## Background
Old-town lanes are too narrow for refuse lorries, and many residents can't carry a bag to a distant container. A municipal research partnership needs an exhibition prototype of a garbage collection street robot. It comes to the caller's door, takes a bag, carries it to a collecting point and sets it down without help. Visitors should see its works from behind.

## Goals
- Carry 30 kg of waste in at least 70 litres; bear 400 N of waste as an overload.
- Offer a loading mouth of at least 340 x 380 mm, no higher than 1,150 mm.
- Travel at 1 m/s on paving, on slopes up to 12% and over 20 mm edges. Take and drop bags on the same slopes.
- Work a four-hour shift with 8 km of travel on one charge.
- Place the residents' controls between 800 and 1,300 mm high.
- Stop safely to IEC 60204-1, and stay upright afterwards.

## Constraints
- At most 850 mm wide, 800 mm long and 1,450 mm high when travelling; able to turn round in a 1.2 m lane.
- Empty mass 70 kg.
- Traction supply of 72 V, to suit the chargers in hand.
- Dry weather only, but a leaking bag must not wet the electrics.
- Three robots a year, at no more than €30,000 each in parts and labour.
- The maker is a small robotics workshop with two fitters. No single forming tool or pattern may cost more than €4,000.

# The design

## What the paving asks of a wheel

My tally of parts comes to about 79 kg, so I size the drive for 109 kg with the bag. On 12% the slope pulls with 109 x 9.81 x 0.119 = 127 N. With 21 N of rolling resistance, each wheel needs 148 x 0.241 / 2 = 18 N m.

A 20 mm edge settles the wheel's size. A 150 mm castor needs a push of 0.93 of its load to climb it; a 482 mm tyre needs 0.43. I take the large tyre.

## Two wheels, because four don't fit

Two such tyres take 964 mm in line, and the limit is 800. Two with castors fit, but the castors then meet the edges. So the robot balances on two coaxial wheels and turns on the spot within 0.92 m.

The price is that it can't stand without power, nor with a load far behind the axle. It therefore gets parking legs: one in front, and a swinging stand with two feet at the rear.

## One drawer takes the bag and drops it

A hatch in the top would be simpler for loading, but a bag dropped through the floor would land on the drive. The bin has to move clear of the base anyway, so a rearward drawer serves both ends of the job.

The bin is 437 x 386 x 475 mm inside, or 80 litres. A stroke of 410 brings its whole mouth 43 mm behind the deck above it. The floor is a flap that opens 80 degrees and forms a chute, with its tip about 75 mm above the ground. A tipping bin would have to lift the 30 kg; here gravity does the work.

With the drawer out, the bin's middle is 446 mm behind the axle. There 400 N gives 178 N m, and about 10 kg of drawer adds 40. Both wheels together hold only 57 N m steadily, so the legs go down first.

The rear feet land 304 mm behind the axle. About them the robot's weight holds with 79 x 9.81 x 0.304 = 236 N m. The moved drawer takes 40 of that and the load 57, so 139 N m remain. The stand's actuator gives 0.9 x 1,500 x 0.224 = 302 N m where the feet land, against the 218 needed.

## Wheel drive

A frameless motor of 1.25 N m, 4 N m at its peak, is far from 18 N m directly. A worm would resist being driven back, which a balancing robot can't accept. Two helical stages, 92/19 and 84/17, give 23.9:1. At 95% efficiency each wheel has 28 N m rated and 91 N m peak. The 20 mm edge asks for 535 N x 0.096 m = 51 N m. At 4,240 rpm the robot could reach 4.5 m/s; cruising takes 40 rpm at the wheel, and the rest is reserve for catching its balance.

Gears are hardened 16MnCr5. The output shaft runs in two 6005 bearings. One motor lies before the axle and one behind, so the right drive is the left one turned half round and no mirrored parts are needed.

The rim is PA6 with five spokes, milled from a slab, because six a year don't pay for a mould. Its three bolts clamp steel sleeves, so the plastic isn't squeezed. The 7075 hub is drawn onto a keyed 1:10 taper.

## Drawer, flap and head drives

On 12%, drawer and bag pull with 40 x 9.81 x 0.119 = 47 N. A worm gearmotor of 1.8 N m on a pinion of 18 mm pitch radius gives about 95 N and holds without power. Its current limit keeps the push to 140 N, against pinching. The acetal rack runs with a steel pinion.

The full overload on the flap makes 400 x 0.231 = 92 N m about the hinge, and the flap itself adds about 4.5. On a 71 mm arm a self-locking actuator of 1,500 N would give 107, or 96 after a tenth for friction, and the overload would take all of it. I take one of 2,000 N: 0.9 x 2,000 x 0.071 = 128 N m. Two cheeks hold both hinge and actuator, so the thrust closes within them. If the flap jams, the full 2,000 N bends them with at most 142 N m. Their two sections of 6 x 23.5 mm bear that with about 136 MPa at a bolt's hole, even without the post between them; 5052-H32 yields at about 160. The head's 0.5 N m gearmotor turns the camera through 4:1 gears, 90 degrees each way.

## A frame that three robots can afford

The chassis holds the motors, their controllers and the balance unit. Milled from a solid block of 360 x 360 x 95 it would start at 33 kg. I sand-cast it in A356 from a simple pattern, with 1.5 degrees of draft, and machine only the faces that matter.

Above it, two 4 mm bent uprights and two knee braces carry a frame of slotted 6063 profile: 36 bars with the drawer's cage, sawn and drilled, with no welding jig. The beam that carries each drawer rail overhangs the post below it. Each side sees 249 N x 0.30 m = 75 N m there, so that beam is 30 x 60; the other frame bars are 30 x 30 and the cage is 20 x 20.

The skins are 3 mm ASA, thermoformed and trimmed. Hand-laid laminate needs a form too, and then far more of the fitters' time for every piece. Side panels and arches carry bonded stays and come off with their screws. The rear stays open for visitors. There fingers can still reach the drawer's rack and pinion, which need a clear guard. A cover round the pinion alone would miss two ways in: a channel 65 mm high between the cage's bars, and a slot of 8.7 mm between the rack and the drive's plate. The channel needs a strip flush with the cage's outer face, which travels with the drawer, and the slot a cover. How both are held, and that nothing shears a finger between them over the whole stroke, has to be worked out.

## Power, leads and the stop

Two 72 V, 5.2 Ah packs hang under the chassis, each feeding one motor controller. A 24 V, 15 Ah pack feeds the upper body. Leads climb both sides of the nose through guides, and a coiled lead follows the drawer. A drip tray sheds leaks outside the uprights.

Cutting power at once would let the robot fall, so the stop is of category 1. Any of the three buttons stops drawer, flap and head and sends the legs down. The front leg travels 95 mm at 40 mm/s, about 2.4 s. The traction packs are cut when both legs stand, or after 4.5 s at the latest.

## Assembly and service

Motors and gearboxes are built on the bench. The chassis is filled and closed, then gearboxes, front leg, packs, uprights and stand go on. Frame, wheels and deck follow, then the shell's stays, the drawer from behind, the skins and the head. Two hatches in the chassis cover reach the controllers and the packs' plugs.

## Check against the brief

- **30 kg, 70 litres:** met; 80 litres, and about 40 kg with the drawer on rails rated at 50.
- **400 N overload:** missed narrowly. Drawer and load make about 498 N on rails rated at 490. The flap's actuator holds the overload, with 128 N m against 97. The drawer needs stronger rails, and it has to be worked out whether such a pair fits the 12.7 mm on each side. Rails 19.1 mm thick would take 13 mm off the bin's width, and rack, pinion and limit sensors would have to follow.
- **Mouth and height:** met; 386 x 437 mm at 1,008 mm.
- **1 m/s, 12%, 20 mm edges:** torque met; balance to be tested. Going down 12% empty, the robot leans about 15 degrees back from the slope's normal, and its stowed feet touch at about 20.
- **Bags on 12%:** to be tested. With 400 N in the open drawer I estimate tipping at 12 degrees; the slope is 6.8.
- **Shift and range:** to be tested. Rolling 8 km on the level takes about 50 of 749 Wh before losses; the upper body takes about 280 of 360 Wh in four hours.
- **Controls:** met; the screen spans 941 to 1,147 mm.
- **Stop:** category 1 is laid down, but the circuit of its two relays isn't in the model yet. What a fault in either relay does has to be worked out; landing upright from travel is to be tested. Two buttons face the rear, out of reach from the front. So a third sits in the front shell, 1,080 mm high and in series with them, beside a stay that backs the thin skin.
- **Size:** met; about 765 wide, 720 long and 1,309 high. It turns within 0.92 m.
- **70 kg:** missed; about 79 kg. Shedding 9 kg would mean a new frame and packs, so I ask the buyer whether 79 kg, plus what stronger rails and the guard add, will do.
- **72 V:** met by two 72 V packs. Whether the chargers in hand suit lithium packs and the charge socket's 5 A isn't shown; I ask the buyer for their data.
- **Leaks:** tray and gaskets are provided; to be tested. The tray ends 206 mm behind the axle, but the closed bin's rear seam lies at 254. What leaks there can fall on the stand's actuator, which still needs a cover. The flap clears the tray only in the last 5 mm of the drawer's stroke, so the outer limit sensor must be set with care. The open rear rules out rain.
- **€30,000 and €4,000 a tool:** not costed. Sawn profile, bent sheet, milled rims, a simple pattern and forms for thin sheet serve them. Parts, hours, the pattern and the largest form must be priced before release.

## Next steps

The model below doesn't have the stronger rails or the guard for the drawer's rack and pinion yet. Its release waits for both, for the other open points above, and for a new tally of the mass and the buyer's answer to it.

design.py (build123d, millimetres) builds the pieces and their assembly, and ends with product, the parts list, where each made piece names the folder of its shop programs. Its other words: bodies: what moves as one, the first standing still; joins: how the copies of a body hold; joints: a tree, each at 0 in the pose drawn; loops: pins that close a linkage; couples: gears, screws, belts and cables; rolls: how it runs on the floor; cables: drawn only; order: each copy with the way it comes from, and how far; show: about six seconds of the product at work; along: threaded on before the wire is fixed; carries: the load of its use; yearly: how many are made in a year; spec: the ratings, loads, sizes and flows of such a product; drives: what moves each axis; tools: tool points with their payload; balances: it walks, flies, swims or balances. Part 1 of 5:

FILE: design.py
import functools
import math
from contextlib import contextmanager

from build123d import *


# DustCart prototype, standing upright on its wheels: +x is rearward, the screen is at -y, the axle at x = 0.
YEARLY = 3

# Wheels
TYRE_D, TYRE_W, TYRE_WALL, TRACK = 482, 86, 5, 533
AXLE_Z = TYRE_D / 2
# tubeless rim 14 x MT2.15 to ISO 4249-3: bead seat, height of the flanges, width between them, taper of the seats, hole of the snap-in valve
RIM_SEAT, RIM_FLANGE_H, RIM_BETWEEN, RIM_TAPER, VALVE_HOLE = 357.6, 14, 55, 5, 8.3
RIM_WELL, RIM_INSIDE, RIM_RECESS, RIM_LIP, RIM_EDGE, RIM_BEAD, RIM_HUMP = 338, 330, 346, 5, 1.5, 8, (357, 11, 16.5, 1)  # hump: diameter, from and to behind the flange, chamfer
RIM_FLANGE, RIM_W, RIM_TOE = RIM_SEAT + 2 * RIM_FLANGE_H, RIM_BETWEEN + 2 * RIM_LIP, RIM_SEAT - 2 * RIM_BEAD * math.tan(math.radians(RIM_TAPER))
SPOKES, SPOKE_W, SPOKE_FROM, SPOKE_TO, SPOKE_ANGLE, RIM_NAVE, WINDOW_R = 5, 38, 37, 58, 15, 124, 12
CAP_FROM, CAP_TO, CAP_W, CAP_H, CAP_PEGS, PEG_D, PEG_L = 72, 171, 34, 10, (95, 145), 8, 6
WHEEL_PCD, WHEEL_BOLTS, WHEEL_SLEEVE, HUB_D, HUB_PILOT, HUB_FLANGE, HUB_L = 76, 3, 14, 100, 44, 12, 33
HUB_TAPER, HUB_DRAW = 1 / 10, 2  # the end screw draws the hub onto its taper, and has this much room to do so
GUARD_LINE, GUARD_CORNER, GUARD_LOW, GUARD_SPACER = [(0, 0), (248, 0), (256, -82)], 14, 160, 30
GUARD_HOLES = [(-70, 175), (70, 175)]

# Front parking leg: it lands after 95 on level ground, and after 138 on a 10 degree slope
LEG_Y, LEG_Z = -85, 197
LEG_STROKE, LEG_FLANGE, LEG_FLANGE_T, LEG_PITCH, LEG_TUBE, LEG_TOP, LEG_ROD_END, FOOT_D, FOOT_H = 150, 56, 6, 42, 32, 208, 74, 30, 28
LEG_PAD, LEG_OUT, BRACKET_T, BRACKET_W, BRACKET_LOW, BRACKET_Y, BRACKET_ROWS = 181, 45, 8, 76, 58, 28, (-26, -49)

# Rear stand: it lands after 19 degrees on level ground, and after 29 on a 10 degree slope; places are x and z from its pivot
STAND_Z, STAND_Y, STAND_T, STAND_TUBE, STAND_SWING, STAND_STROKE, STAND_PIVOT, STAND_PLAY = 146, 200, 5, (30, 2), 30, 125, 12, 0.3
STAND_TUBE_AT, STAND_EYE, STAND_FOOT, FOOT_TILT, FOOT_BLOCK = (240, -13), (240, 26), (326, -13), 18, 20
FORK_Y, FORK_R, HANGER_DROP, HANGER_W, HANGER_SCREW = 11, 11, 40, 30, 27  # the forks round both eyes of its actuator

# Chassis
CHASSIS_Z, CHASSIS_H, CHASSIS_X, CHASSIS_Y, CHASSIS_WALL, CHASSIS_SIDE, DRAFT = 135, 95, 180, 180, 5, 13.5, 1.5
MOTOR_WALL, MOTOR_RECESS, BALANCE_PAD, BALANCE_PAD_H, BALANCE_PITCH, BALANCE_SINK = 12, 112, 76, 7, 50, 3.5
COVER_T, GASKET_T, GASKET_GAP = 4, 1.5, 1  # washers keep the gap, so the foam is squeezed by a third
COVER_Z = CHASSIS_Z + CHASSIS_H + GASKET_GAP
PLATFORM_Z = COVER_Z + COVER_T
BOSS_X = 171
END_BOSSES = [(-BOSS_X, LEG_Y + s * BRACKET_Y) for s in (-1, 1)] + [(-BOSS_X, -LEG_Y), (BOSS_X, LEG_Y), (BOSS_X, -LEG_Y)]
COVER_HOLES = [(x, y) for x in (-105, 105) for y in (-173, 173)] + END_BOSSES
PACK, PACK_X, PACK_PLUG, PLUG_HOLE, PLUG_GROOVE = (176, 360, 60), -89, (0, -45), 24, (21, 1.6, 4.3)
PACK_HOLES = [(x, y) for x in (-68, 68) for y in (-174, 174)]
UPRIGHT_T, UPRIGHT_R, UPRIGHT_TAB, UPRIGHT_TAB_HOLE = 4, 5, 42, 27
UPRIGHT_HOLES, UPRIGHT_STAY = [(x, y) for x in (-163, 163) for y in (-76, -32)], (178, 100)
BRACE_BOLT, BRACE_IN, BRACE_W = (168, 9), 114, 24  # its place on the upright, how far inward it meets the cross beam, width of its tab
GROMMETS, GROMMET_D = [(-8, -140), (8, 140)], 25
HATCH_AT, HATCH, HATCH_LID, HATCH_EAR, HATCH_END_SCREWS = (-103, 39), (102, 202), (122, 242), (52, 10), (40, 222)  # one over each controller and its pack's plug
TRAY_T, TRAY_X, TRAY_Y, TRAY_FLAT, TRAY_FALL, TRAY_SCREW = 1, 206, 208, 38, 24, 120

# Gearbox: z runs outward from the chassis's side, the origin is on the axle
HELIX, BACKLASH = 15, 0.12
FAST_M, INPUT_TEETH, LAY_TEETH = 1, 19, 92
SLOW_M, PINION_TEETH, OUTPUT_TEETH = 1.5, 17, 84
RATIO = LAY_TEETH / INPUT_TEETH * OUTPUT_TEETH / PINION_TEETH
OUTPUT_AT = (0, 0)
LAY_AT = (-SLOW_M * (PINION_TEETH + OUTPUT_TEETH) / 2 / math.cos(math.radians(HELIX)), 0)
INPUT_AT = (LAY_AT[0], -FAST_M * (INPUT_TEETH + LAY_TEETH) / 2 / math.cos(math.radians(HELIX)))
BEARINGS = {"6001": (12, 28, 8, 17.1), "6002": (15, 32, 9, 20.4), "6005": (25, 47, 12, 32), "6803": (17, 26, 5, 19.9)}  # bore, outside, width, inner ring
SEAL, INPUT_SEAL = (25, 40, 7), (12, 22, 7)
SEALING_CAP = (16, 4)  # it shuts the H7 bore through which an anvil backs the lay shaft
# for each shaft: place, bearing, radius of its room in the case, radius of its boss, relief behind the bearing
SHAFTS = [(OUTPUT_AT, "6005", 70, 29, 38), (LAY_AT, "6002", 52, 20, 25), (INPUT_AT, "6001", 20, 23, INPUT_SEAL[1])]
CASE_WALL, CASE_FLOOR, SEAT_Z, CASE_H, LID_T, LID_BOSS, LID_NOSE = 10, 5, 16, 55, 6, 13, 22
SHIMS, SHIM_T, END_FLOAT = {"6001": 20, "6002": 22, "6005": 37}, 0.5, 0.05  # bores to DIN 988; each thickness is chosen to leave this float
LONG_SCREWS, SHORT_SCREWS, LID_DOWELS, CASE_DOWELS, DOWEL, DOWEL_HOLE = (213, 255, 280, 332), (25, 90, 155), (0, 122), (200, 305), (4, 12), 8  # degrees round the wall
DOWEL_SLOT = 5  # in lid and chassis, the second dowel stands in a slot this long
INPUT_FACE, LAY_FACE, PINION_FACE, OUTPUT_FACE, OUTPUT_HUB = (18, 32), (18, 31), (31, 53), (33, 51), (40, 23)
HUB_Z = CASE_H + LID_NOSE + HUB_DRAW
TIGHT = 0.01  # interference of bearing seats, k5
# keys to DIN 6885 A: width, height, length, depth in the shaft; the small radii in their seats are left out
KEY_3, KEY_5, KEY_6, KEY_8 = (3, 3, 8, 1.8), (5, 5, 12, 3), (6, 6, 25, 3.5), (8, 7, 25, 4)
INPUT_KEY, LAY_KEY, OUTPUT_KEY, HUB_KEY, MOTOR_KEY = -6, 24.5, 37, HUB_Z + 15, 14
LIGHTENING = {"lay": (6, 28, 22), "output": (8, 41, 25)}  # count, radius, diameter
TAIL_D, TAIL_L, COUPLING_D, COUPLING_HUB, COUPLING_GAP, JAW_R, JAW_ANGLE = 10, 11, 20, 10, 10, 5.5, 50  # jaw coupling of size 9

# Wheel motor: z runs inward from its mounting face
MOTOR_D, MOTOR_L, MOTOR_SPIGOT, MOTOR_PCD, MOTOR_CAP_PCD, MOTOR_CAP_T, MOTOR_FRONT = 82, 69, 36, 60, 76, 6, 28
STATOR_D, STATOR_BORE, STATOR_L, STATOR_Z, ROTOR_BORE, END_TURNS = 70, 51, 18, 35, 40, 5
RING_GROOVE, LEAD_HOLE, ENCODER_PITCH, ENCODER_D, ENCODER_H = (32.9, -5.4, -2.6), (-29, 0, 9), 32, 42, 14
PHASE_LEAD_D, HALL_LEAD_D = 6, 2.5  # side by side in the cap's lead hole; the thin one has six cores, for the Hall sensors and the thermistor
RING_LEAD_IN, RING_LEAD_ANGLE = 2.2, 14  # the cone that takes the O-ring into the chassis's bore
RING_MOUTH = MOTOR_SPIGOT + 2 * RING_LEAD_IN * math.tan(math.radians(RING_LEAD_ANGLE))
CAP_SPIGOT, WAVE_WASHER = 6, (23, 27.6, 0.3, 1.4)  # bore, outside, thickness, working height; 3.4 when free

# Frame of slotted profile: slot opening, lip, width and depth of the undercut, depth, core, screw, its clearance hole, counterbore
SLOT = {30: (8.2, 2.2, 16.5, 5.3, 9, 6.8, 8, 9, 14), 20: (6.2, 1.8, 11, 3.4, 6.1, 4.2, 5, 5.5, 9.5)}
THREAD_L = {30: 22, 20: 14}
FRAME, CAGE = 30, 20
FRAME_Y, CROSS_X, CROSS_Z, SIDE_RAIL_Z, BEAM_Z, TOP_Z = 243, 185, 455, 515, 750, 1027
LOWER_POST_X, REAR_POST_X, SHORT_POST_X, SHORT_POST_TOP, TOP_CROSS_X = 146, 203, 276, 900, (-133, 160)
RAIL_FROM, FRAME_TOP, POST_Y = FRAME / 2 - CROSS_X, TOP_Z + FRAME / 2, FRAME_Y + FRAME
POST_FOOT, BEAM_LOW = CROSS_Z + FRAME / 2, BEAM_Z - FRAME
BEAM_SLOTS = (BEAM_Z - FRAME / 2, BEAM_Z + FRAME / 2)

# Drawer
STROKE, SLIDE_L, SLIDE_DEEP, SLIDE_END, SLIDE_T = 410, 450, 12.7, 284, 1.2
SLIDE_FRAME_HOLES, SLIDE_DRAWER_HOLES = (37, 229, 421), (40, 225, 415)
CAGE_X, CAGE_Y, CAGE_LOW, CAGE_TOP = (-195, 266), FRAME_Y - FRAME / 2 - SLIDE_DEEP - CAGE / 2, 503, 1000
RACK_Z = 850
SIDE_BARS, CROSS_BARS = (570, BEAM_SLOTS[1], RACK_Z, 990), (590, 963)
BIN_T, BIN_LOW, BIN_TOP, BIN_SCREW, POST_SCREWS = 2, 560, 1008, 150, (620, 720, 920)  # 437 x 386 x 475 inside: 80 litres
BIN_BROW, SKIRT_T, SKIRT_LAP = 53, 3, 24  # the brow shuts the slot behind the open drawer; only rubber skirts come within 27 of the flap
BIN_L, BIN_W = CAGE_X[1] - CAGE_X[0] - CAGE, 2 * (CAGE_Y - CAGE / 2 - BIN_T)
BIN_X = sum(CAGE_X) / 2
RACK_M, RACK_W, RACK_TOP, RACK_PITCH_LINE, RACK_HOLES, DRIVE_TEETH = 1.5, 11, 8, -7, (-195, -85, 25, 135), 24
DRIVE_X, DRIVE_Z = (REAR_POST_X + SHORT_POST_X) / 2, RACK_Z + RACK_PITCH_LINE - RACK_M * DRIVE_TEETH / 2
PLATE_SPACER, PLATE_ROWS, SENSOR_OFF = 20, (-20, 55), 22
FLAG_W, FLAG_LAP = 18, 1  # at each end of the stroke, a flag's leading edge is this far past its sensor's axis
FLAG_BACK = FLAG_W / 2 - FLAG_LAP
# worm gearmotors: box length, width, height, its end past the shaft, motor diameter and length, shaft, its length, across its flat, bush, screw, holes
BIG_WORM = (58, 40, 33, 18, 31.5, 52, 8, 15, 7, 13, 4, [(x, y) for x in (-35, 13) for y in (-15, 15)])
SMALL_WORM = (46, 32, 25, 14.5, 24.4, 31, 6, 14, 5.5, 10, 3, [(x, y) for x in (-25, 8) for y in (-9, 9)])

# Floor flap
HINGE_Z, PIN_D, RIB_PIN_D, FLAP_OPEN, FLAP_T, FLAP_UP, FLAP_FROM, RIB_T, RIB_R = 515, 8, 6, 80, 3, 15, 12, 6, 12
FLAP_TO, LEVER_L, LEVER_ANGLE, LEVER_T, LEVER_Y, RIB_Y = BIN_L + 8, 78, 200, 10, 22.5, CAGE_Y - CAGE / 2 - 3 - RIB_T / 2
LEVER_EYE = (LEVER_L * math.cos(math.radians(LEVER_ANGLE)), LEVER_L * math.sin(math.radians(LEVER_ANGLE)))
ANCHOR, CHEEK_BOLTS, ACTUATOR_DEAD, ACTUATOR_STROKE, ROD_D, PIVOT_HOLE = (-50, 790), (570, 785, 835), 105, 100, 20, PIN_D + 0.1  # shut, an actuator's eyes are its stroke and its dead length apart
BIN_FLOOR = HINGE_Z + FLAP_UP + FLAP_T
BUSHES, E_CLIPS = {PIN_D: (10, 15, 7.5), RIB_PIN_D: (8, 12, 6), STAND_PIVOT: (14, 20, 6)}, {PIN_D: (7, 14, 0.9), RIB_PIN_D: (5, 11, 0.7)}  # outside, flange, length; DIN 6799: groove, outside, thickness

SKIN, SEAM_X = 3, 25
# front shell: x and z of its middle line, and its half width there
SHELL_ROWS = [(-284, 195, 248), (-308, 434, 249), (-327, 596, 252), (-341, 740, 257), (-342, 873, 255), (-325, 1002, 242), (-277, 1128, 216), (-187, 1218, 187), (-64, 1249, 175), (150, 1246, 173)]
SHELL_CROWN, SHELL_SHOULDER, SHELL_LIP_ANGLE, SHELL_LIP, SHELL_LAP = 5, 40, 70, 47, 6
SHELL_PULL, SHELL_ENDS = 45, [(-290, 264), (76, 1249)]  # both ends are cut along the pull
SLOT_Z, SLOT_Y, NOTCH_Z, NOTCH_Y, SKIRT_Z, CORNER = (480, 542), 196, 340, 46, 312, 6
SHELL_SCREWS, SHELL_HOLES, NOSE_SENSOR, FRONT_STOP, SHELL_PAD = [(198, 588), (113, 1081)], (60, 376), (143, 361), (60, 1080), 4  # y, z
# side panel: at each height, the half length and half width of the oval that it follows
PANEL_ROWS = [(340, 528, 283), (450, 494, 299), (580, 466, 325), (740, 436, 364), (890, 417, 382), (1000, 386, 374), (1085, 350, 337), (1145, 314, 282), (1190, 272, 205), (1222, 222, 122)]
SCREEN_NOTCH, PANEL_SENSOR = [(-108, 995), (-103, 1082), (-78, 1167), (-45, 1225)], (-226, 512)  # x, z
# wheel arch, with a raised disc over the wheel: radius and distance from the robot's middle
ARCH_AT, ARCH_LINE, ARCH_CORNERS = (25, 291), [(0, 355), (198, 355), (203, 350), (267, 326), (292, 208)], (8, 8, 30)
ARCH_LEAN, ARCH_RIM, ARCH_HEM, ARCH_SENSOR = 10, (-24, 234), [(40, 205), (-222, 296), (-315, 250)], (170, 294)  # sensor: degrees from the rear, y
ARCH_CUT_AT, ARCH_CUT_R = (15, 283), 277
COVE_H, COVE_W, COVE_END = 7, 32, 400  # the panel's edge flares out to meet the arch, and runs out at this height
SENSOR_HOLE, SMALL_SENSOR_HOLE = 24, 18
ARCH_LEAD = 9  # the arches' sensors stand close before the tyres, so their leads leave sideways, this far behind the bezel
STAY_T, LOW_STAY_T, STAY_W, BOND, BOND_W = 3, 5, 24, 2, 20

# Cable guides and clips
BUNDLE_AT, BUNDLE_R, GUIDE_Z, GUIDE_TAB = (-252, 150), 6.3, (650, 950), 20
COIL_D, CLIP_T, CLIP_GRIP, CLIP_OFF = 7, 1.2, 2.6, 11.5
LEAD_SCREWS, LEAD_CLIP_Z, LEAD_TIP = (515, 545), 440, 14  # the bracket under the cage's corner, where the coiled lead ends

# Deck and what stands on it
SHEET, DECK_X, DECK_Y, DECK_FLANGE, STOP_AT = 3, (-150, 184), 220, (160, 70), (125, 42)
DECK_Z = FRAME_TOP + SHEET
SCREEN, SCREEN_VIEW, SCREEN_AT, SCREEN_LEAN, SCREEN_HOLES = (290, 236, 30), (262, 192), (30, -351, 941), 29, (150, 215)
SCREEN_FEET, DECK_SCREWS = (-208, -182), (-60, 60, 195)
NECK_X, TOWER_TOP, TOWER_LEGS, TOWER_W, TOWER_FOOT, NECK_TEETH, NECK_PCD = 8, 1208, (-38, 78), 74, 26, (18, 72), 44
NECK_STOP, STOP_PIN = 95, (5, 24)  # the head finds its zero against this stop
NECK_OFF, NECK_HOUSING_L, NECK_FACE, SPINDLE_TOP, SPINDLE_BORE = sum(NECK_TEETH) / 2, 36, (11, 19), 37, 10
HEAD_Z, HEAD_PAN, HEAD_PLATE, HUB_PCD, CAMERA, CAMERA_X, CAMERA_POST, POST_H = 1254, 90, (-90, 42, 88), 23, (34, 220, 30), -74, 22, 31
CAMERA_HOLES = [(CAMERA_X + x, y) for x in (-8, 10) for y in (-34, 34)]
SCANNER_X, SCANNER_Z, SCANNER_W, SCANNER_H, SHELF_END, SHELF_W, SHELF_T, SCANNER_PITCH = -315, 368, 62, 76, -372, 74, 5, 40
# cased units: size, place, pitch of the four screws
COMPUTER, AIR_SENSOR, RADIO = ((190, 105, 58), (5, 163), (160, 80)), ((56, 120, 50), (-72, 20), (36, 100)), ((64, 110, 36), (95, 20), (44, 90))
SERVICE_PACK, RESERVE, CONVERTER = ((77, 181, 167), (0, 0), (50, 200)), ((74, 68, 32), (-100, -125), (90, 50)), ((125, 100, 40), (97, 118), (100, 76))
COMPUTER_SOCKETS, CONVERTER_SOCKETS, SERVICE_SOCKETS, RESERVE_SOCKETS = (-36, -12, 12, 36), (-30, 0, 30), {"charge": (20, 90), "output": (50, 140)}, {"input": 20, "output": -20}
CONSOLE_X, CONSOLE_Y, CONSOLE_H, CONSOLE_FOOT, CONSOLE_NOTCH, CONSOLE_SCREWS = 160, (24, 164), 172, 34, (86, 8), [(138, 116), (138, 155)]
BUTTONS = {"Yellow": (100, 52), "Green": (100, 24), "Black": (68, 52), "Blue": (68, 24)}
MAIN_SWITCH, CHARGE_SOCKETS = (134, 38), {"Service socket": (40, 52), "Traction socket": (40, 24)}
# boards, with the places of their plugs
BOARD, BOARD_T, BOARD_PITCH, STANDOFF_D, STANDOFF_L, PLUG_H = (150, 100), 1.6, (140, 90), 4.2, 12, 6
CONTROLLER_AT, CONTROLLER_BOSS, IO_AT = (-103, 63), 12, (22, -122)
CONTROLLER_PLUGS = {"battery": (-66, -22), "phases": (-66, 14), "reserve": (-52, -43), "sense": (14, 42), "bus": (42, 42), "link in": (68, 24), "link on": (68, 4), "buttons": (68, -16), "enable": (56, -42)}
IO_PLUGS = {"supply": (-66, 24), "stop": (-66, -2), "base": (-66, -24), "reserve": (66, -14), "drawer": (-44, 42), "flap": (-23, 42), "neck": (-1, 42), "front leg": (25, 42), "rear leg": (48, 42), "limits": (-48, -43), "ranges": (-22, -43), "computer": (52, -43)}

UP, DOWN, REAR, FRONT, RIGHT, LEFT = Vector(0, 0, 1), Vector(0, 0, -1), Vector(1, 0, 0), Vector(-1, 0, 0), Vector(0, 1, 0), Vector(0, -1, 0)
STANDING = (Align.CENTER, Align.CENTER, Align.MIN)
# blind threads: size, length, depth drilled
END_THREAD, MOTOR_THREAD, CAP_THREAD, HUB_THREAD, CASE_THREAD, CHASSIS_THREAD = (10, 23, 28), (5, 12, 15), (3, 8, 10), (3, 7, 9), (5, 13, 16), (5, 12.5, 15)
BRACKET_THREAD = (6, 10.5, 12.5)
CLEAR = {3: 3.4, 4: 4.5, 5: 5.5, 6: 6.6, 8: 9}
CLINCH = {5: (6.4, 8.7, 2), 6: (8.7, 11, 4)}  # shank, body, height


# ---------------------------------------------------------------- features that many pieces use

def spot(at, way=UP, x=None):
    """A place whose z points this way."""
    return Location(Plane(origin=at, x_dir=x, z_dir=way))


def point(place, *at):
    return (place * Pos(*at)).position


def toward(place, way=UP):
    return point(place, *way) - place.position


def mirrored(place):
    """The same place on the other side of the robot."""
    return spot(*[Vector(v.X, -v.Y, v.Z) for v in (place.position, toward(place), toward(place, REAR))])


def polar(r, angle, centre=(0, 0)):
    return centre[0] + r * math.cos(math.radians(angle)), centre[1] + r * math.sin(math.radians(angle))


def ring_of(pcd, count, start=0, centre=(0, 0)):
    return [polar(pcd / 2, start + 360 * k / count, centre) for k in range(count)]


def grid(pitch, centre=(0, 0)):
    return [(centre[0] + a * pitch[0] / 2, centre[1] + b * pitch[1] / 2) for a in (-1, 1) for b in (-1, 1)]


def pegs(points, d, z0, z1, mode=Mode.ADD):
    """Round bosses along z in the part that is being built."""
    with Locations(*[(x, y, min(z0, z1)) for x, y in points]):
        Cylinder(d / 2, abs(z1 - z0), align=STANDING, mode=mode)


def holes(points, d, z0, z1):
    pegs(points, d, z0, z1, Mode.SUBTRACT)


def bores(places, d, depth):
    """Holes that enter at these places, against their z."""
    with Locations(*places):
        Cylinder(d / 2, depth, align=(Align.CENTER, Align.CENTER, Align.MAX), mode=Mode.SUBTRACT)


def blind(places, d, thread, depth):
    """Drilled holes that end in the drill's point; with a length of thread, d is its major diameter."""
    core = {3: 2.5, 4: 3.3, 5: 4.2, 6: 5, 8: 6.8, 10: 8.5}[d] if thread else d
    tip = core / 2 / math.tan(math.radians(70))
    bores(places, d, thread or depth)
    bores(places, core, depth)
    with Locations(*[place * Pos(0, 0, -depth - tip) for place in places]):
        Cone(0, core / 2, tip, align=STANDING, mode=Mode.SUBTRACT)


def lead_in(places, d, c=0.5):
    with Locations(*[place * Pos(0, 0, -c) for place in places]):
        Cone(d / 2, d / 2 + c, c, align=STANDING, mode=Mode.SUBTRACT)


def on_top(points, z):
    return [Pos(x, y, z) for x, y in points]


def below(points, z):
    return [Pos(x, y, z) * Rot(180, 0, 0) for x, y in points]


def tapered(row):
    """A row's diameter at its start, its end, and its diameter there."""
    return (*row, row[0])[:3]


def stepped(start, rows, c, side=1):
    """Radius and height along a turned face. rows: (diameter, up to z), and for a taper its diameter there; side is -1 in a bore. Corners that stand out are chamfered."""
    points, rows = [], [tapered(row) for row in rows]
    for k, (d, end, last) in enumerate(rows):
        before, after = side * (d - rows[k - 1][2]) / 2 if k else 9, side * (last - rows[k + 1][0]) / 2 if rows[k + 1:] else 9
        a, b = (min(c, step / 2) if step > 0.7 else 0 for step in (before, after))
        slope = (last - d) / 2 / (end - start)
        points += [(d / 2 - side * a, start), (d / 2 + slope * a, start + a), (last / 2 - slope * b, end - b), (last / 2 - side * b, end)]
        start = end
    return list(dict.fromkeys(points))


def turned(start, outside, bore=(), c=0.5):
    """The half section of a turned piece, to be revolved about z."""
    inner = stepped(start, bore, c, -1) if bore else [(0, start), (0, outside[-1][1])]
    with BuildSketch(Plane.XZ) as section:
        Polygon(*stepped(start, outside, c), *inner[::-1], align=None)
    return section.sketch


def rounded(points, radii):
    """A polygon with a radius at each corner."""
    with BuildSketch() as shape:
        Polygon(*points, align=None)
        for p, r in zip(points, radii if isinstance(radii, (list, tuple)) else [radii] * len(points)):
            if r:
                fillet(shape.vertices().sort_by_distance((*p, 0))[0], r)
    return shape.sketch if shape.sketch.face().normal_at().Z > 0 else Sketch([-shape.sketch.face()])


def bent(points, t, radii=None):
    """The section of sheet t thick, which lies to the left of these points; radii are the inside ones."""
    p = [Vector(*q) for q in points]
    ways = [(b - a).normalized() for a, b in zip(p, p[1:])]
    lefts = [Vector(-w.Y, w.X) for w in ways]
    other = [p[0] + lefts[0] * t, *(q + (a + b) * (t / (1 + a.dot(b))) for q, a, b in zip(p[1:], lefts, lefts[1:])), p[-1] + lefts[-1] * t]
    turns = [(r, a.cross(b).Z > 0) for r, a, b in zip(radii or [t] * len(p), ways, ways[1:])]
    return rounded([(q.X, q.Y) for q in p + other[::-1]], [0, *(r + t * left for r, left in turns), 0, 0, *(r + t * (not left) for r, left in turns[::-1]), 0])


def keyseat(key, d, z):
    with Locations(spot((d / 2 - key[3], 0, z), REAR, UP)):
        add(key_block(key[0], key[2], 2 * key[1]), mode=Mode.SUBTRACT)


def key_block(w, length, h):
    with BuildPart() as block:
        with BuildSketch():
            SlotOverall(length, w)
        extrude(amount=h)
    return block.part


def keyway_to(key, d):
    return d / 2 - key[3] + key[1] + 0.2


def keyway(key, d):
    Box(keyway_to(key, d), key[0], 400, align=(Align.MIN, Align.CENTER, Align.CENTER), mode=Mode.SUBTRACT)


def pitch_radius(module, teeth, helix=HELIX):
    return module * teeth / 2 / math.cos(math.radians(helix))


def twist(module, teeth, helix):
    """Degrees that the teeth turn in a millimetre of face."""
    return math.degrees(math.tan(math.radians(helix)) / pitch_radius(module, teeth, helix))


def tooth_flank(module, teeth, helix):
    """Radius and angle from the tooth's middle along one flank, root to tip, as a 20 degree hob leaves it."""
    r, stretch, alpha = pitch_radius(module, teeth, helix), 1 / math.cos(math.radians(helix)), math.radians(20)
    nose, foot = 0.25 * module, 1.25 * module
    centre = math.pi * module / 4 + BACKLASH / 2 - (foot - nose) * math.tan(alpha) - nose / math.cos(alpha)
    hob = [(centre + nose * math.sin(t), foot - nose + nose * math.cos(t)) for t in (k * (math.pi / 2 - alpha) / 8 for k in range(9))]
    hob += [(hob[-1][0] + k * module / 25 * math.tan(alpha), hob[-1][1] - k * module / 25) for k in range(1, 56)]
    flank = []
    for f in (0, 0.03, 0.1, 0.2, 0.35, 0.55, 0.78, 1):
        at = r - foot + f * 2.25 * module + 1e-9
        gap = max(u * stretch / r + s * (math.acos((r - v) / at) - math.sqrt(at * at - (r - v) ** 2) / r) for u, v in (hob if f else hob[:1]) if r - v <= at for s in (-1, 1))
        flank.append((at, 180 / teeth - math.degrees(gap)))
    return flank


@functools.cache
def toothed(module, teeth, z0, z1, helix=0):
    """A gear's body, with a tooth on +x at z0."""
    flank, edges = tooth_flank(module, teeth, helix), []
    for a in (360 * k / teeth for k in range(teeth)):
        rise, fall = [(*polar(r, a - t), z0) for r, t in flank], [(*polar(r, a + t), z0) for r, t in flank[::-1]]
        edges += [Edge.make_spline(rise), Edge.make_line(rise[-1], fall[0]), Edge.make_spline(fall), Edge.make_line(fall[-1], (*polar(flank[0][0], a + 360 / teeth - flank[0][1]), z0))]
    face = Face(Wire(edges))
    return Solid.extrude_linear_with_rotation(face, (0, 0, z0), (0, 0, z1 - z0), twist(module, teeth, helix) * (z1 - z0)) if helix else Solid.extrude(face, (0, 0, z1 - z0))


def meshing(phase, teeth, other, direction):
    """The angle of a tooth of the other gear, which lies in that direction from a gear with a tooth at phase."""
    return direction + 180 - (180 - teeth * (direction - phase)) % 360 / other


# ---------------------------------------------------------------- skin

@functools.cache
def shell_stations(count=25):
    """Planes across the front shell, each with its half width."""
    spine = Edge.make_spline([Vector(*row) for row in SHELL_ROWS])
    runs = [(spine.position_at(k / (count - 1)), spine.tangent_at(k / (count - 1))) for k in range(count)]
    return [(Plane((p.X, 0, p.Y), x_dir=RIGHT, z_dir=(t.X, 0, t.Y)), p.Z) for p, t in runs]


def shell_curve(half, inset):
    """Lip, shoulder, crown, shoulder, lip."""
    lip, r = math.radians(SHELL_LIP_ANGLE), SHELL_SHOULDER
    crown = 2 * SHELL_CROWN / (half - r)
    cy = -SHELL_CROWN - r * math.cos(crown)
    cx = half - r * math.sin(lip) - (SHELL_LIP + cy + r * math.cos(lip)) / math.tan(lip)

    def on(t, side):
        return Vector(side * (cx + (r - inset) * math.sin(t)), cy + (r - inset) * math.cos(t))
    ends = [on(lip, side) + Vector(side * math.cos(lip), -math.sin(lip)) * 34 for side in (-1, 1)]
    arcs = [(on(lip, -1), on((lip + crown) / 2, -1), on(crown, -1)), (on(crown, -1), (0, -inset), on(crown, 1)), (on(crown, 1), on((lip + crown) / 2, 1), on(lip, 1))]
    return [Edge.make_line(ends[0], on(lip, -1)), *(Edge.make_three_point_arc(*arc) for arc in arcs), Edge.make_line(on(lip, 1), ends[1])]


@functools.cache
def shell_body():
    sections = []
    for plane, half in shell_stations():
        outer, inner = shell_curve(half, 0), shell_curve(half, SKIN)
        sections.append(plane * Wire([*outer, Edge.make_line(outer[-1] @ 1, inner[-1] @ 1), *[e.reversed() for e in inner[::-1]], Edge.make_line(inner[0] @ 0, outer[0] @ 0)]))
    return Solid.make_loft(sections)


def behind_lip(lap=0):
    """In the side view, all that lies behind the shell's edge."""
    line = [(p.X, p.Z) for p in (plane.from_local_coords((0, lap - SHELL_LIP)) for plane, _ in shell_stations()[::2])]
    with BuildSketch() as behind:
        with BuildLine():
            Spline(*line)
            Polyline(line[-1], (400, line[-1][1]), (400, 100), (line[0][0], 100), line[0])
        make_face()
    return behind.sketch


def shell_side_cut():
    with BuildSketch() as cut:
        add(behind_lip())
        with Locations(ARCH_CUT_AT):
            Circle(ARCH_CUT_R)
    return cut.sketch


def shell_windows():
    """Seen from the front: the slot with the scanner's notch, and the opening under the nose."""
    half = [(NOTCH_Y, NOTCH_Z), (NOTCH_Y, SLOT_Z[0]), (SLOT_Y, SLOT_Z[0]), (SLOT_Y, SLOT_Z[1])]
    return [rounded(half + [(-y, z) for y, z in half[::-1]], CORNER), rounded([(-SLOT_Y, 230), (SLOT_Y, 230), (SLOT_Y, SKIRT_Z), (-SLOT_Y, SKIRT_Z)], CORNER)]


def skin_spot(shape, start, way):
    """Where a line first meets the skin, with z pointing out of it."""
    at, normal = min(shape.find_intersection_points(Axis(start, way)), key=lambda hit: (hit[0] - Vector(start)).length)
    return spot(at, normal if normal.dot(way) < 0 else -normal)


@functools.cache
def shell_spot(y, z):
    return skin_spot(shell_body(), (-500, y, z), REAR)


def shell_bores():
    """Place and diameter of each drilled hole."""
    pairs = [*((at, CLEAR[6]) for at in SHELL_SCREWS), (SHELL_HOLES, 9), (NOSE_SENSOR, SMALL_SENSOR_HOLE)]
    return [(shell_spot(side * y, z) * Pos(0, 0, 2), d) for (y, z), d in pairs for side in (-1, 1)] + [(Pos(NECK_X, 0, HEAD_Z), 36), (shell_spot(*FRONT_STOP) * Pos(0, 0, 2), 22.3)]


def make_front_shell():
    with BuildPart() as shell:
        add(shell_body())
        extrude(Plane.XZ * shell_side_cut(), amount=320, both=True, mode=Mode.SUBTRACT)
        for (x, z), keep in zip(SHELL_ENDS, (Keep.TOP, Keep.BOTTOM)):
            split(bisect_by=Plane((x, 0, z), z_dir=(math.sin(math.radians(SHELL_PULL)), 0, math.cos(math.radians(SHELL_PULL)))), keep=keep)
        for window in shell_windows():
            extrude(Plane.YZ.offset(-400) * window, amount=150, mode=Mode.SUBTRACT)
        for place, d in shell_bores():
            bores([place], d, 10)
    return shell.part


def coved(p):
    """A point of the side panel, lifted where it nears the arch."""
    outside = math.dist((p.X, p.Z), ARCH_CUT_AT) - ARCH_CUT_R
    return p + LEFT * (COVE_H * (1 - math.tanh(2 * outside / COVE_W)) * (1 + math.tanh((p.Z - COVE_END) / COVE_W)) / 2)


@functools.cache
def panel_face(steps=(72, 44)):
    turns = [math.radians(a) for a in range(-8, 65, 8)]
    oval = Face.make_surface_from_array_of_points([[Vector(SEAM_X - a * math.sin(t), -b * math.cos(t), z) for t in turns] for z, a, b in PANEL_ROWS], tol=0.3)
    return Face.make_surface_from_array_of_points([[coved(oval.position_at(i / steps[0], k / steps[1])) for k in range(steps[1] + 1)] for i in range(steps[0] + 1)], tol=0.1)


@functools.cache
def panel_spot(x, z):
    return skin_spot(panel_face(), (x, -600, z), RIGHT)


def panel_outline(screen):
    with BuildSketch() as outline:
        add(behind_lip(SHELL_LAP))
        add(rounded([(-400, 372), (SEAM_X, 372), (SEAM_X, 1300), (-400, 1300)], 0), mode=Mode.INTERSECT)
        with Locations(ARCH_CUT_AT):
            Circle(ARCH_CUT_R, mode=Mode.SUBTRACT)
        if screen:
            add(rounded([(100, SCREEN_NOTCH[0][1]), *SCREEN_NOTCH, (100, SCREEN_NOTCH[-1][1])], [0, 2 * CORNER, 300, 120, 0, 0]), mode=Mode.SUBTRACT)
    return outline.sketch


def side_panel(screen):
    with BuildPart() as panel:
        thicken(panel_face(), amount=-SKIN)
        extrude(Plane.XZ * panel_outline(screen), amount=500, mode=Mode.INTERSECT)
        bores([panel_spot(*PANEL_SENSOR) * Pos(0, 0, 2)], SENSOR_HOLE, 10)
    return panel.part


def make_left_panel():
    return side_panel(True)


def make_right_panel():
    with BuildPart() as panel:
        add(mirror(side_panel(False), Plane.XZ, mode=Mode.PRIVATE))
    return panel.part


ARCH_PLACE = spot((ARCH_AT[0], 0, ARCH_AT[1]), LEFT, REAR)


def arch_section():
    return Plane.XZ * bent(ARCH_LINE[::-1], SKIN, [r - SKIN for r in ARCH_CORNERS[::-1]])


@functools.cache
def arch_dish():
    with BuildPart() as dish:
        revolve(arch_section(), Axis.Z, 180)
    return dish.part.rotate(Axis.Z, 90)


def arch_spot(angle, y):
    """On the left arch, in its own coordinates."""
    return skin_spot(arch_dish(), (*polar(400, angle), y), Vector(*polar(-1, angle)))


def below_hem():
    hem = [(x - ARCH_AT[0], z - ARCH_AT[1]) for x, z in ARCH_HEM]
    return rounded([(40, hem[0][1]), *hem, (hem[-1][0], -330), (40, -330)], [0, 30, 80, 0, 0, 0])


def make_left_arch():
    with BuildPart() as arch:
        add(arch_dish())
        extrude(below_hem(), amount=400, mode=Mode.SUBTRACT)
        split(bisect_by=Plane((0, *ARCH_RIM), z_dir=toward(Rot(ARCH_LEAN, 0, 0))))
        bores([arch_spot(*ARCH_SENSOR) * Pos(0, 0, 2)], SENSOR_HOLE, 12)
    return arch.part


def make_right_arch():
    with BuildPart() as arch:
        add(mirror(make_left_arch(), Plane.YZ, mode=Mode.PRIVATE))
    return arch.part


def guard_section():
    return Plane.XZ * bent(GUARD_LINE[::-1], SKIN, [GUARD_CORNER - SKIN])


def make_mudguard():
    with BuildPart() as guard:
        revolve(guard_section(), Axis.Z, 180)
        split(bisect_by=Plane((0, GUARD_LOW, 0), z_dir=RIGHT))
        split(bisect_by=Plane.XY.offset(GUARD_LINE[-1][1] + 2))
        holes(GUARD_HOLES, CLEAR[5], -SKIN, 0)
    return guard.part


def stay_thickness(kind):
    return LOW_STAY_T if kind == "arch low" else STAY_T


@functools.cache
def stay_plan(kind):
    """A stay of the left side: its place on the frame, the line of its underside, and the middle of its pad"""
    rail = {"front": BEAM_Z + FRAME, "middle": BEAM_Z + FRAME, "top": FRAME_TOP}.get(kind, SIDE_RAIL_Z + FRAME / 2)
    seat, face, slot, gap = Vector(0, -FRAME_Y, rail), UP, REAR, BOND
    if kind == "nose":
        skin, seat, face, slot, gap = shell_spot(-SHELL_SCREWS[0][0], SHELL_SCREWS[0][1]), Vector(-CROSS_X, FRAME / 2 - FRAME_Y, 0), RIGHT, UP, SHELL_PAD
    elif kind == "brow":
        skin, seat, slot, gap = shell_spot(-SHELL_SCREWS[1][0], SHELL_SCREWS[1][1]), Vector(TOP_CROSS_X[0], 0, DECK_Z), RIGHT, SHELL_PAD
    elif kind == "arch low":
        seat, face, slot = Vector(-UPRIGHT_STAY[0], -CHASSIS_Y - UPRIGHT_T, AXLE_Z + UPRIGHT_STAY[1]), LEFT, UP
        skin = ARCH_PLACE * arch_spot(math.degrees(math.atan2(seat.Z - ARCH_AT[1], seat.X - ARCH_AT[0])), 265)
    elif kind.startswith("arch"):
        skin = ARCH_PLACE * arch_spot(*{"arch front": (105, 342), "arch rear": (95, 342)}[kind])
    else:
        skin = panel_spot(*{"front": (-185, 808), "middle": (-20, 808), "top": (-172, 1068), "low": (-150, 558)}[kind])
    out, pad = toward(skin), point(skin, 0, 0, -SKIN - gap)
    run = (out - face * out.dot(face)).normalized()
    across = face.cross(run)
    place = spot(seat + slot * ((pad - seat).dot(across) / slot.dot(across)), face, run)
    at, normal = Vector((pad - place.position).dot(run), (pad - place.position).dot(face)), Vector(out.dot(run), out.dot(face))
    tab = Vector(-normal.Y, normal.X) * math.copysign(1, at.Y)
    under = at if at.Y > 0 else at - normal * STAY_T
    line = [Vector(-STAY_W / 2, 0), under - tab * (under.Y / tab.Y), under + tab * (STAY_W / 2)]
    return place, [(p.X, p.Y) for p in line], spot((at.X, 0, at.Y), (normal.X, 0, normal.Y), RIGHT)


def stay(kind):
    _, line, pad = stay_plan(kind)
    with BuildPart() as strip:
        extrude(Plane.XZ * bent(line, stay_thickness(kind), [1.5 * LOW_STAY_T] * (kind == "arch low")), amount=STAY_W / 2, both=True)
        fillet(strip.edges().filter_by(Axis.Z).group_by(Axis.X)[0], STAY_W / 2 - 1)
        holes([(0, 0)], CLINCH[6][0] if kind == "arch low" else CLEAR[6], 0, stay_thickness(kind))
        if kind in ("nose", "brow"):
            bores([pad], CLINCH[6][0], STAY_T)
    return strip.part


def make_nose_stay():
    return stay("nose")


def make_brow_stay():
    return stay("brow")


def make_front_stay():
    return stay("front")


def make_middle_stay():
    return stay("middle")


def make_top_stay():
    return stay("top")


def make_low_stay():
    return stay("low")


def make_arch_front_stay():
    return stay("arch front")


def make_arch_rear_stay():
    return stay("arch rear")


def make_arch_low_stay():
    return stay("arch low")


# ---------------------------------------------------------------- wheels

def rim_windows():
    with BuildSketch() as windows:
        Circle(RIM_INSIDE / 2)
        Circle(RIM_NAVE / 2, mode=Mode.SUBTRACT)
        with PolarLocations(RIM_SEAT / 4, SPOKES):
            Rectangle(RIM_SEAT / 2, SPOKE_W, mode=Mode.SUBTRACT)
        fillet(windows.vertices(), WINDOW_R)
    return windows.sketch


PEG_HOLES, WHEEL_HOLES = [p for r in CAP_PEGS for p in ring_of(2 * r, SPOKES)], ring_of(WHEEL_PCD, WHEEL_BOLTS, 60)
VALVE = spot((*polar(RIM_INSIDE / 2, 180), RIM_W / 2), REAR)


def rim_section():
    """Flange, tapered bead seat and hump on each side of the well."""
    hump, hump_from, hump_to, c = RIM_HUMP
    flange = [(RIM_FLANGE - 2 * RIM_EDGE, -RIM_LIP), (RIM_FLANGE, RIM_EDGE - RIM_LIP), (RIM_FLANGE, -RIM_EDGE), (RIM_FLANGE - 2 * RIM_EDGE, 0)]  # chamfers for its radii
    bed = [*flange, (RIM_SEAT, 0), (RIM_TOE, RIM_BEAD), (RIM_TOE, hump_from), (hump, hump_from), (hump, hump_to - c), (hump - 2 * c, hump_to), (RIM_WELL, hump_to)]
    inside = stepped(0, [(RIM_INSIDE, SPOKE_FROM), (HUB_PILOT + 0.1, SPOKE_TO), (RIM_RECESS, RIM_W)], 0)
    outside = [(d / 2, RIM_LIP + z) for d, z in bed] + [(d / 2, RIM_W - RIM_LIP - z) for d, z in bed[::-1]]
    return rounded(outside + inside[::-1], 0)


def make_rim():
    with BuildPart() as rim:
        revolve(Plane.XZ * rim_section(), Axis.Z)
        extrude(rim_windows(), amount=RIM_W, mode=Mode.SUBTRACT)
        holes(WHEEL_HOLES, WHEEL_SLEEVE, 0, RIM_W)
        holes(PEG_HOLES, PEG_D, SPOKE_TO - PEG_L - 1, SPOKE_TO)
        lead_in(below([(0, 0)], SPOKE_FROM), HUB_PILOT + 0.1, 1)
        bores([VALVE * Pos(0, 0, 1)], VALVE_HOLE, 10)
    return rim.part


WHEEL_SLEEVE_SHAPE = (SPOKE_FROM, [(WHEEL_SLEEVE + 0.08, SPOKE_TO)], [(8.5, SPOKE_TO)], 0.3)


def make_wheel_sleeve():
    """It takes the bolt's clamp, so that the plastic doesn't"""
    return plain_turned(WHEEL_SLEEVE_SHAPE)


def make_spoke_cap():
    with BuildPart() as cap:
        with BuildSketch(Plane.YZ.offset(CAP_FROM)):
            Ellipse(CAP_W / 2, CAP_H)
            Rectangle(CAP_W, CAP_H, align=(Align.CENTER, Align.MAX), mode=Mode.SUBTRACT)
        extrude(amount=CAP_TO - CAP_FROM)
        extrude(rounded([(CAP_FROM, -CAP_W / 2 + 1), (CAP_TO, -CAP_W / 2 + 1), (CAP_TO, CAP_W / 2 - 1), (CAP_FROM, CAP_W / 2 - 1)], [14, 8, 8, 14]), amount=CAP_H + 1, mode=Mode.INTERSECT)
        extrude(Plane.XZ * rounded([(CAP_FROM - 1, 0), (CAP_TO + 1, 0), (CAP_TO + 1, 3), (CAP_TO - 35, CAP_H + 1), (CAP_FROM + 18, CAP_H + 1), (CAP_FROM - 1, 3)], [0, 0, 0, 90, 40, 0]), amount=CAP_W, both=True, mode=Mode.INTERSECT)
        pegs([(r, 0) for r in CAP_PEGS], PEG_D - 0.3, -PEG_L, 0)
    return cap.part


def make_tyre():
    seat, bead, r, w = RIM_SEAT / 2, RIM_W / 2 - RIM_LIP, TYRE_D / 2, TYRE_W / 2
    outer = [(RIM_FLANGE / 2 + 1, bead), (RIM_FLANGE / 2 + 5, w - 6), (r - 33, w), (r - 14, w - 9), (r - 4, w - 23), (r, 0)]
    inner = [(RIM_FLANGE / 2 + 4, bead - 6), (r - 33, w - TYRE_WALL), (r - 17, w - 13), (r - 7, 0)]
    with BuildPart() as tyre:
        with BuildSketch(Plane.XZ):
            with BuildLine():
                for row in (outer, inner):
                    Spline(*row, *[(x, -z) for x, z in row[-2::-1]])
                for s in (-1, 1):
                    Polyline(*[(x, s * z) for x, z in (outer[0], (seat, bead), (RIM_TOE / 2, bead - RIM_BEAD), inner[0])])
            make_face()
            with Locations((r, 0), (r - 2, 15), (r - 2, -15), (r - 8, 27), (r - 8, -27)):
                Circle(2, mode=Mode.SUBTRACT)  # tread grooves
        revolve(axis=Axis.Z)
    return tyre.part


def make_tyre_valve():
    with BuildPart() as valve:
        wall = (RIM_WELL - RIM_INSIDE) / 2
        revolve(turned(-wall - 3, [(13, -wall), (VALVE_HOLE, 0.2), (10, 8), (7, 26)]))
    return valve.part


def taper_d(z):
    return 25 + TIGHT - HUB_TAPER * (z - HUB_Z)


HUB_BORE = taper_d(HUB_KEY)  # at the key's middle
HUB_SHAPE = (0, [(HUB_D, HUB_FLANGE), (HUB_PILOT, HUB_L)], [(taper_d(HUB_Z), HUB_L, taper_d(HUB_Z + HUB_L))])


def make_wheel_hub():
    with BuildPart() as hub:
        revolve(turned(*HUB_SHAPE))
        holes(WHEEL_HOLES, 8, 0, HUB_FLANGE)
        keyway(KEY_6, HUB_BORE)
    return hub.part


# ---------------------------------------------------------------- gearbox

def case_outline(grow):
    """The belt round the three shafts' rooms."""
    circles = [(Vector(*at), room + grow) for at, _, room, *_ in SHAFTS]
    angles = [math.degrees(math.atan2((b - a).Y, (b - a).X) - math.acos((p - q) / (b - a).length)) for (a, p), (b, q) in zip(circles, circles[1:] + circles[:1])]
    with BuildSketch() as outline:
        with BuildLine():
            for k, (at, r) in enumerate(circles):
                start, (after, next_r) = angles[k - 1], circles[(k + 1) % 3]
                CenterArc(at, r, start, (angles[k] - start) % 360)
                Line(polar(r, angles[k], tuple(at)), polar(next_r, angles[k], tuple(after)))
        make_face()
    return outline.sketch


def on_wall(angles):
    """Points in the middle of the case's wall, where it faces these ways."""
    return [max((polar(room + CASE_WALL / 2, a, at) for at, _, room, *_ in SHAFTS), key=lambda p: Vector(*p).dot(Vector(*polar(1, a)))) for a in angles]


def dowel_slot(angles):
    """The seat of the second dowel, drawn out along the line from the first."""
    first, second = (Vector(*p) for p in on_wall(angles))
    with BuildSketch() as slot, Locations(second):
        SlotOverall(DOWEL_SLOT, DOWEL[0], rotation=math.degrees(math.atan2(second.Y - first.Y, second.X - first.X)))
    return slot.sketch


def case_floor():
    with BuildSketch() as floor:
        add(case_outline(0))
        for at, _, _, boss, _ in SHAFTS:
            with Locations(at):
                Circle(boss, mode=Mode.SUBTRACT)
        fillet([v for v in floor.vertices() if (Vector(v) - Vector(*INPUT_AT)).length < SHAFTS[2][3] + 0.01], 6.5)
    return floor.sketch


def make_gear_case():
    with BuildPart() as case:
        extrude(case_outline(CASE_WALL), amount=CASE_H)
        extrude(Plane.XY.offset(SEAT_Z) * case_outline(0), amount=CASE_H, mode=Mode.SUBTRACT)
        extrude(Plane.XY.offset(CASE_FLOOR) * case_floor(), amount=CASE_H, mode=Mode.SUBTRACT)
        for at, bearing, _, _, relief in SHAFTS:
            _, d, w, _ = BEARINGS[bearing]
            holes([at], d, SEAT_Z - w, SEAT_Z)
            holes([at], relief, 0 if at == INPUT_AT else SEAT_Z - w - 1, SEAT_Z)
            lead_in(on_top([at], SEAT_Z), d)
        lead_in(below([INPUT_AT], 0), INPUT_SEAL[1])
        holes([LAY_AT], SEALING_CAP[0], 0, SEAT_Z)
        lead_in(below([LAY_AT], 0), SEALING_CAP[0])
        holes(on_wall(LONG_SCREWS), CLEAR[5], 0, CASE_H)
        blind(on_top(on_wall(SHORT_SCREWS), CASE_H), *CASE_THREAD)
        blind(on_top(on_wall(LID_DOWELS), CASE_H) + below(on_wall(CASE_DOWELS), 0), DOWEL[0], 0, DOWEL_HOLE)
    return case.part


def lid_seat(bearing):
    """Diameter and depth, with room for the shim."""
    return BEARINGS[bearing][1], BEARINGS[bearing][2] + SHIM_T + END_FLOAT

def make_gear_lid():
    with BuildPart() as lid:
        extrude(case_outline(CASE_WALL), amount=LID_T)
        for at, bearing, _, boss, relief in SHAFTS:
            d, w = lid_seat(bearing)
            pegs([at], 2 * min(boss, d / 2 + 5), LID_T, LID_NOSE if at == OUTPUT_AT else LID_BOSS)
            holes([at], d, 0, w)
            holes([at], relief - 2 * (at == OUTPUT_AT), 0, LID_NOSE if at == OUTPUT_AT else w + 1)
            lead_in(below([at], 0), d)
        holes([OUTPUT_AT], SEAL[1], LID_NOSE - SEAL[2] - 0.5, LID_NOSE)
        lead_in(on_top([OUTPUT_AT], LID_NOSE), SEAL[1])
        holes(on_wall(LONG_SCREWS + SHORT_SCREWS), CLEAR[5], 0, LID_T)
        holes(on_wall(LID_DOWELS[:1]), DOWEL[0], 0, LID_T)
        extrude(dowel_slot(LID_DOWELS), amount=LID_T, mode=Mode.SUBTRACT)
    return lid.part


def tip_d(module, teeth, helix=HELIX):
    return 2 * (pitch_radius(module, teeth, helix) + module)


def with_teeth(shape, face, *gear):
    """A turned blank whose rim between these heights has been hobbed."""
    with BuildPart() as wheel:
        start, outside, *bore = shape
        revolve(turned(start, [(d - 5.5 * gear[0] if end == face[1] else d, end) for d, end in outside], c=0.5))
        add(toothed(*gear[:2], *face, *gear[2:]))
        for d, end in bore[0] if bore else ():
            holes([(0, 0)], d, start, end)
            lead_in(below([(0, 0)], start) + on_top([(0, 0)], end), d)
    return wheel.part


INPUT_SHAPE = (-TAIL_L, [(TAIL_D + TIGHT, 0), (12 + TIGHT, SEAT_Z), (16, INPUT_FACE[0]), (tip_d(FAST_M, INPUT_TEETH), INPUT_FACE[1]), (16, CASE_H), (12 + TIGHT, CASE_H + 8)])
LAY_SHAPE = (SEAT_Z - 9, [(15 + TIGHT, PINION_FACE[0]), (tip_d(SLOW_M, PINION_TEETH), PINION_FACE[1]), (19.5, CASE_H), (15 + TIGHT, CASE_H + 9)])
LAY_WHEEL_SHAPE = (LAY_FACE[0], [(tip_d(FAST_M, LAY_TEETH), LAY_FACE[1])], [(15, LAY_FACE[1])])
OUTPUT_WHEEL_SHAPE = (OUTPUT_HUB[1], [(OUTPUT_HUB[0], OUTPUT_FACE[0]), (tip_d(SLOW_M, OUTPUT_TEETH), OUTPUT_FACE[1])], [(25, OUTPUT_FACE[1])])
OUTPUT_END = HUB_Z + HUB_L - HUB_DRAW
OUTPUT_SHAPE = (SEAT_Z - 12, [(25 + TIGHT, OUTPUT_FACE[1]), (31, CASE_H), (25 + TIGHT, HUB_Z), (taper_d(HUB_Z), OUTPUT_END, taper_d(OUTPUT_END))])
LAY_SPACER_SHAPE = (0, [(20, LAY_FACE[0] - SEAT_Z)], [(15.1, LAY_FACE[0] - SEAT_Z)], 0.3)
OUTPUT_SPACER_SHAPE = (0, [(31, OUTPUT_HUB[1] - SEAT_Z)], [(25.1, OUTPUT_HUB[1] - SEAT_Z)], 0.3)


def make_input_pinion():
    with BuildPart() as shaft:
        add(with_teeth(INPUT_SHAPE, INPUT_FACE, FAST_M, INPUT_TEETH, HELIX))
        keyseat(KEY_3, TAIL_D, INPUT_KEY)
    return shaft.part


def make_lay_shaft():
    with BuildPart() as shaft:
        add(with_teeth(LAY_SHAPE, PINION_FACE, SLOW_M, PINION_TEETH, -HELIX))
        keyseat(KEY_5, 15, LAY_KEY)
    return shaft.part


def make_lay_wheel():
    count, r, d = LIGHTENING["lay"]
    with BuildPart() as wheel:
        add(with_teeth(LAY_WHEEL_SHAPE, LAY_FACE, FAST_M, LAY_TEETH, -HELIX))
        holes(ring_of(2 * r, count, 180 / count), d, *LAY_FACE)
        keyway(KEY_5, 15)
    return wheel.part


def make_output_wheel():
    count, r, d = LIGHTENING["output"]
    with BuildPart() as wheel:
        add(with_teeth(OUTPUT_WHEEL_SHAPE, OUTPUT_FACE, SLOW_M, OUTPUT_TEETH, HELIX))
        holes(ring_of(2 * r, count, 180 / count), d, *OUTPUT_FACE)
        keyway(KEY_8, 25)
    return wheel.part


def make_output_shaft():
    with BuildPart() as shaft:
        revolve(turned(*OUTPUT_SHAPE))
        keyseat(KEY_8, 25, OUTPUT_KEY)
        keyseat(KEY_6, HUB_BORE, HUB_KEY)
        blind([Pos(0, 0, OUTPUT_END)], *END_THREAD)
    return shaft.part


def plain_turned(shape):
    with BuildPart() as piece:
        revolve(turned(*shape))
    return piece.part


def make_lay_spacer():
    return plain_turned(LAY_SPACER_SHAPE)


def make_output_spacer():
    return plain_turned(OUTPUT_SPACER_SHAPE)


def coupling_jaws(count):
    with BuildSketch() as jaws:
        with PolarLocations(0, count, 90):
            Polygon((0, 0), polar(COUPLING_D, -JAW_ANGLE / 2), polar(COUPLING_D, JAW_ANGLE / 2), align=None)
        Circle(JAW_R, mode=Mode.SUBTRACT)
    return jaws.sketch


def make_coupling_hub():
    with BuildPart() as hub:
        extrude(Plane.XY.offset(COUPLING_HUB) * coupling_jaws(2), amount=COUPLING_GAP - 1)
        Cylinder(COUPLING_D / 2, COUPLING_HUB + COUPLING_GAP, align=STANDING, mode=Mode.INTERSECT)
        pegs([(0, 0)], COUPLING_D, 0, COUPLING_HUB)
        holes([(0, 0)], TAIL_D, 0, COUPLING_HUB)
        lead_in(below([(0, 0)], 0), TAIL_D)
        keyway(KEY_3, TAIL_D)
    return hub.part


def make_coupling_spider():
    with BuildPart() as spider:
        pegs([(0, 0)], COUPLING_D - 0.5, COUPLING_HUB, COUPLING_HUB + COUPLING_GAP)
        extrude(coupling_jaws(4), amount=COUPLING_HUB + COUPLING_GAP, mode=Mode.SUBTRACT)
    return spider.part


def make_shim(bearing):
    return make_sleeve(SHIMS[bearing], BEARINGS[bearing][1] - 0.1, SHIM_T)


def make_shaft_seal(sizes):
    r, h, w = sizes[0] / 2, (sizes[1] - sizes[0]) / 2, sizes[2]
    ring = [(0.93, 0), (1, 0.1), (1, 0.9), (0.93, 1), (0.76, 1), (0.72, 0.95), (0.72, 0.28)]
    lip = [(0.3, 0.28), (0.25, 0.42), (0.4, 0.6), (0.36, 0.88), (0.23, 0.95), (0, 0.75), (0, 0.7), (0.205, 0.28), (0, 0.1), (0, 0.04), (0.22, 0)]
    with BuildPart() as seal:
        with BuildSketch(Plane.XZ):
            Polygon(*[(r + a * h, b * w) for a, b in ring], *[(r + a * w, b * w) for a, b in lip], align=None)
        revolve(axis=Axis.Z)
    return seal.part


def make_sealing_cap(wall=1.2):
    d, w = SEALING_CAP
    with BuildPart() as cap:
        revolve(turned(0, [(d, w)], c=0.4))
        holes([(0, 0)], d - 2 * wall, wall, w)
    return cap.part


# ---------------------------------------------------------------- wheel motor

REAR_BEARING = MOTOR_L - CAP_SPIGOT
HOUSING_SHAPE = (-8, [(MOTOR_SPIGOT - 0.04, 0), (MOTOR_D, MOTOR_L)], [(22, MOTOR_FRONT - 8), (28, MOTOR_FRONT), (STATOR_D - 2.6, STATOR_Z), (STATOR_D + 0.05, MOTOR_L)])
CAP_SHAPE = (-CAP_SPIGOT, [(STATOR_D, 0), (MOTOR_D, MOTOR_CAP_T)], [(28, 8 - CAP_SPIGOT + WAVE_WASHER[3]), (22, MOTOR_CAP_T)])
MOTOR_SHAFT_SHAPE = (MOTOR_FRONT - 8 - TAIL_L, [(TAIL_D + TIGHT, MOTOR_FRONT - 8), (12 + TIGHT, MOTOR_FRONT), (16, STATOR_Z - 5), (44, STATOR_Z - 2), (ROTOR_BORE - 0.04, STATOR_Z + STATOR_L + 2), (16, REAR_BEARING), (12 + TIGHT, REAR_BEARING + 8), (8 - 0.03, MOTOR_L + 17)])
MOTOR_HOLES, CAP_HOLES, ENCODER_HOLES = ring_of(MOTOR_PCD, 3, 270), ring_of(MOTOR_CAP_PCD, 4, 45), ring_of(ENCODER_PITCH + 8, 2, 90)


def make_motor_housing():
    with BuildPart() as housing:
        revolve(turned(*HOUSING_SHAPE))
        revolve(turned(RING_GROOVE[1], [(MOTOR_SPIGOT + 2, RING_GROOVE[2])], [(RING_GROOVE[0], RING_GROOVE[2])], 0), mode=Mode.SUBTRACT)
        blind(below(MOTOR_HOLES, 0), *MOTOR_THREAD)
        blind(on_top(CAP_HOLES, MOTOR_L), *CAP_THREAD)
    return housing.part


def make_motor_cap():
    with BuildPart() as cap:
        revolve(turned(*CAP_SHAPE))
        holes(CAP_HOLES, CLEAR[3], 0, MOTOR_CAP_T)
        holes([LEAD_HOLE[:2]], LEAD_HOLE[2], -CAP_SPIGOT, MOTOR_CAP_T)
        holes(ENCODER_HOLES, 3, -CAP_SPIGOT, MOTOR_CAP_T)
    return cap.part


def make_motor_shaft():
    with BuildPart() as shaft:
        revolve(turned(*MOTOR_SHAFT_SHAPE))
        keyseat(KEY_3, TAIL_D, MOTOR_KEY)
    return shaft.part


def make_wave_washer():
    bore, outside, t, high = WAVE_WASHER
    rims = [Edge.make_spline([(*polar(d / 2, a), (high - t) / 2 * (1 + math.cos(math.radians(3 * a)))) for a in range(0, 360, 10)], periodic=True) for d in (bore, outside)]
    with BuildPart() as washer:
        extrude(Face.make_surface_from_curves(*rims), amount=t, dir=UP)
    return washer.part


STATOR_SLOTS = ring_of((STATOR_D + STATOR_BORE) / 2 - 0.7, 18)


def make_stator():
    with BuildPart() as stack:
        revolve(turned(0, [(STATOR_D, STATOR_L)], [(STATOR_BORE, STATOR_L)], 0))
        with Locations((0, 0, STATOR_L / 2)), PolarLocations(STATOR_BORE / 2, 18):
            Box(2.4, 1.2, STATOR_L, mode=Mode.SUBTRACT)
        holes(STATOR_SLOTS, 5.4, 0, STATOR_L)
    return stack.part


def make_windings():
    with BuildPart() as coils:
        for z in (-END_TURNS, STATOR_L):
            revolve(turned(z, [(STATOR_D - 4, z + END_TURNS)], [(STATOR_BORE + 2.6, z + END_TURNS)], 1.5))
        pegs(STATOR_SLOTS, 5.4, 0, STATOR_L)
        pegs([LEAD_HOLE[:2]], 4, STATOR_L + END_TURNS, MOTOR_L - STATOR_Z - 5)  # the leads
    return coils.part
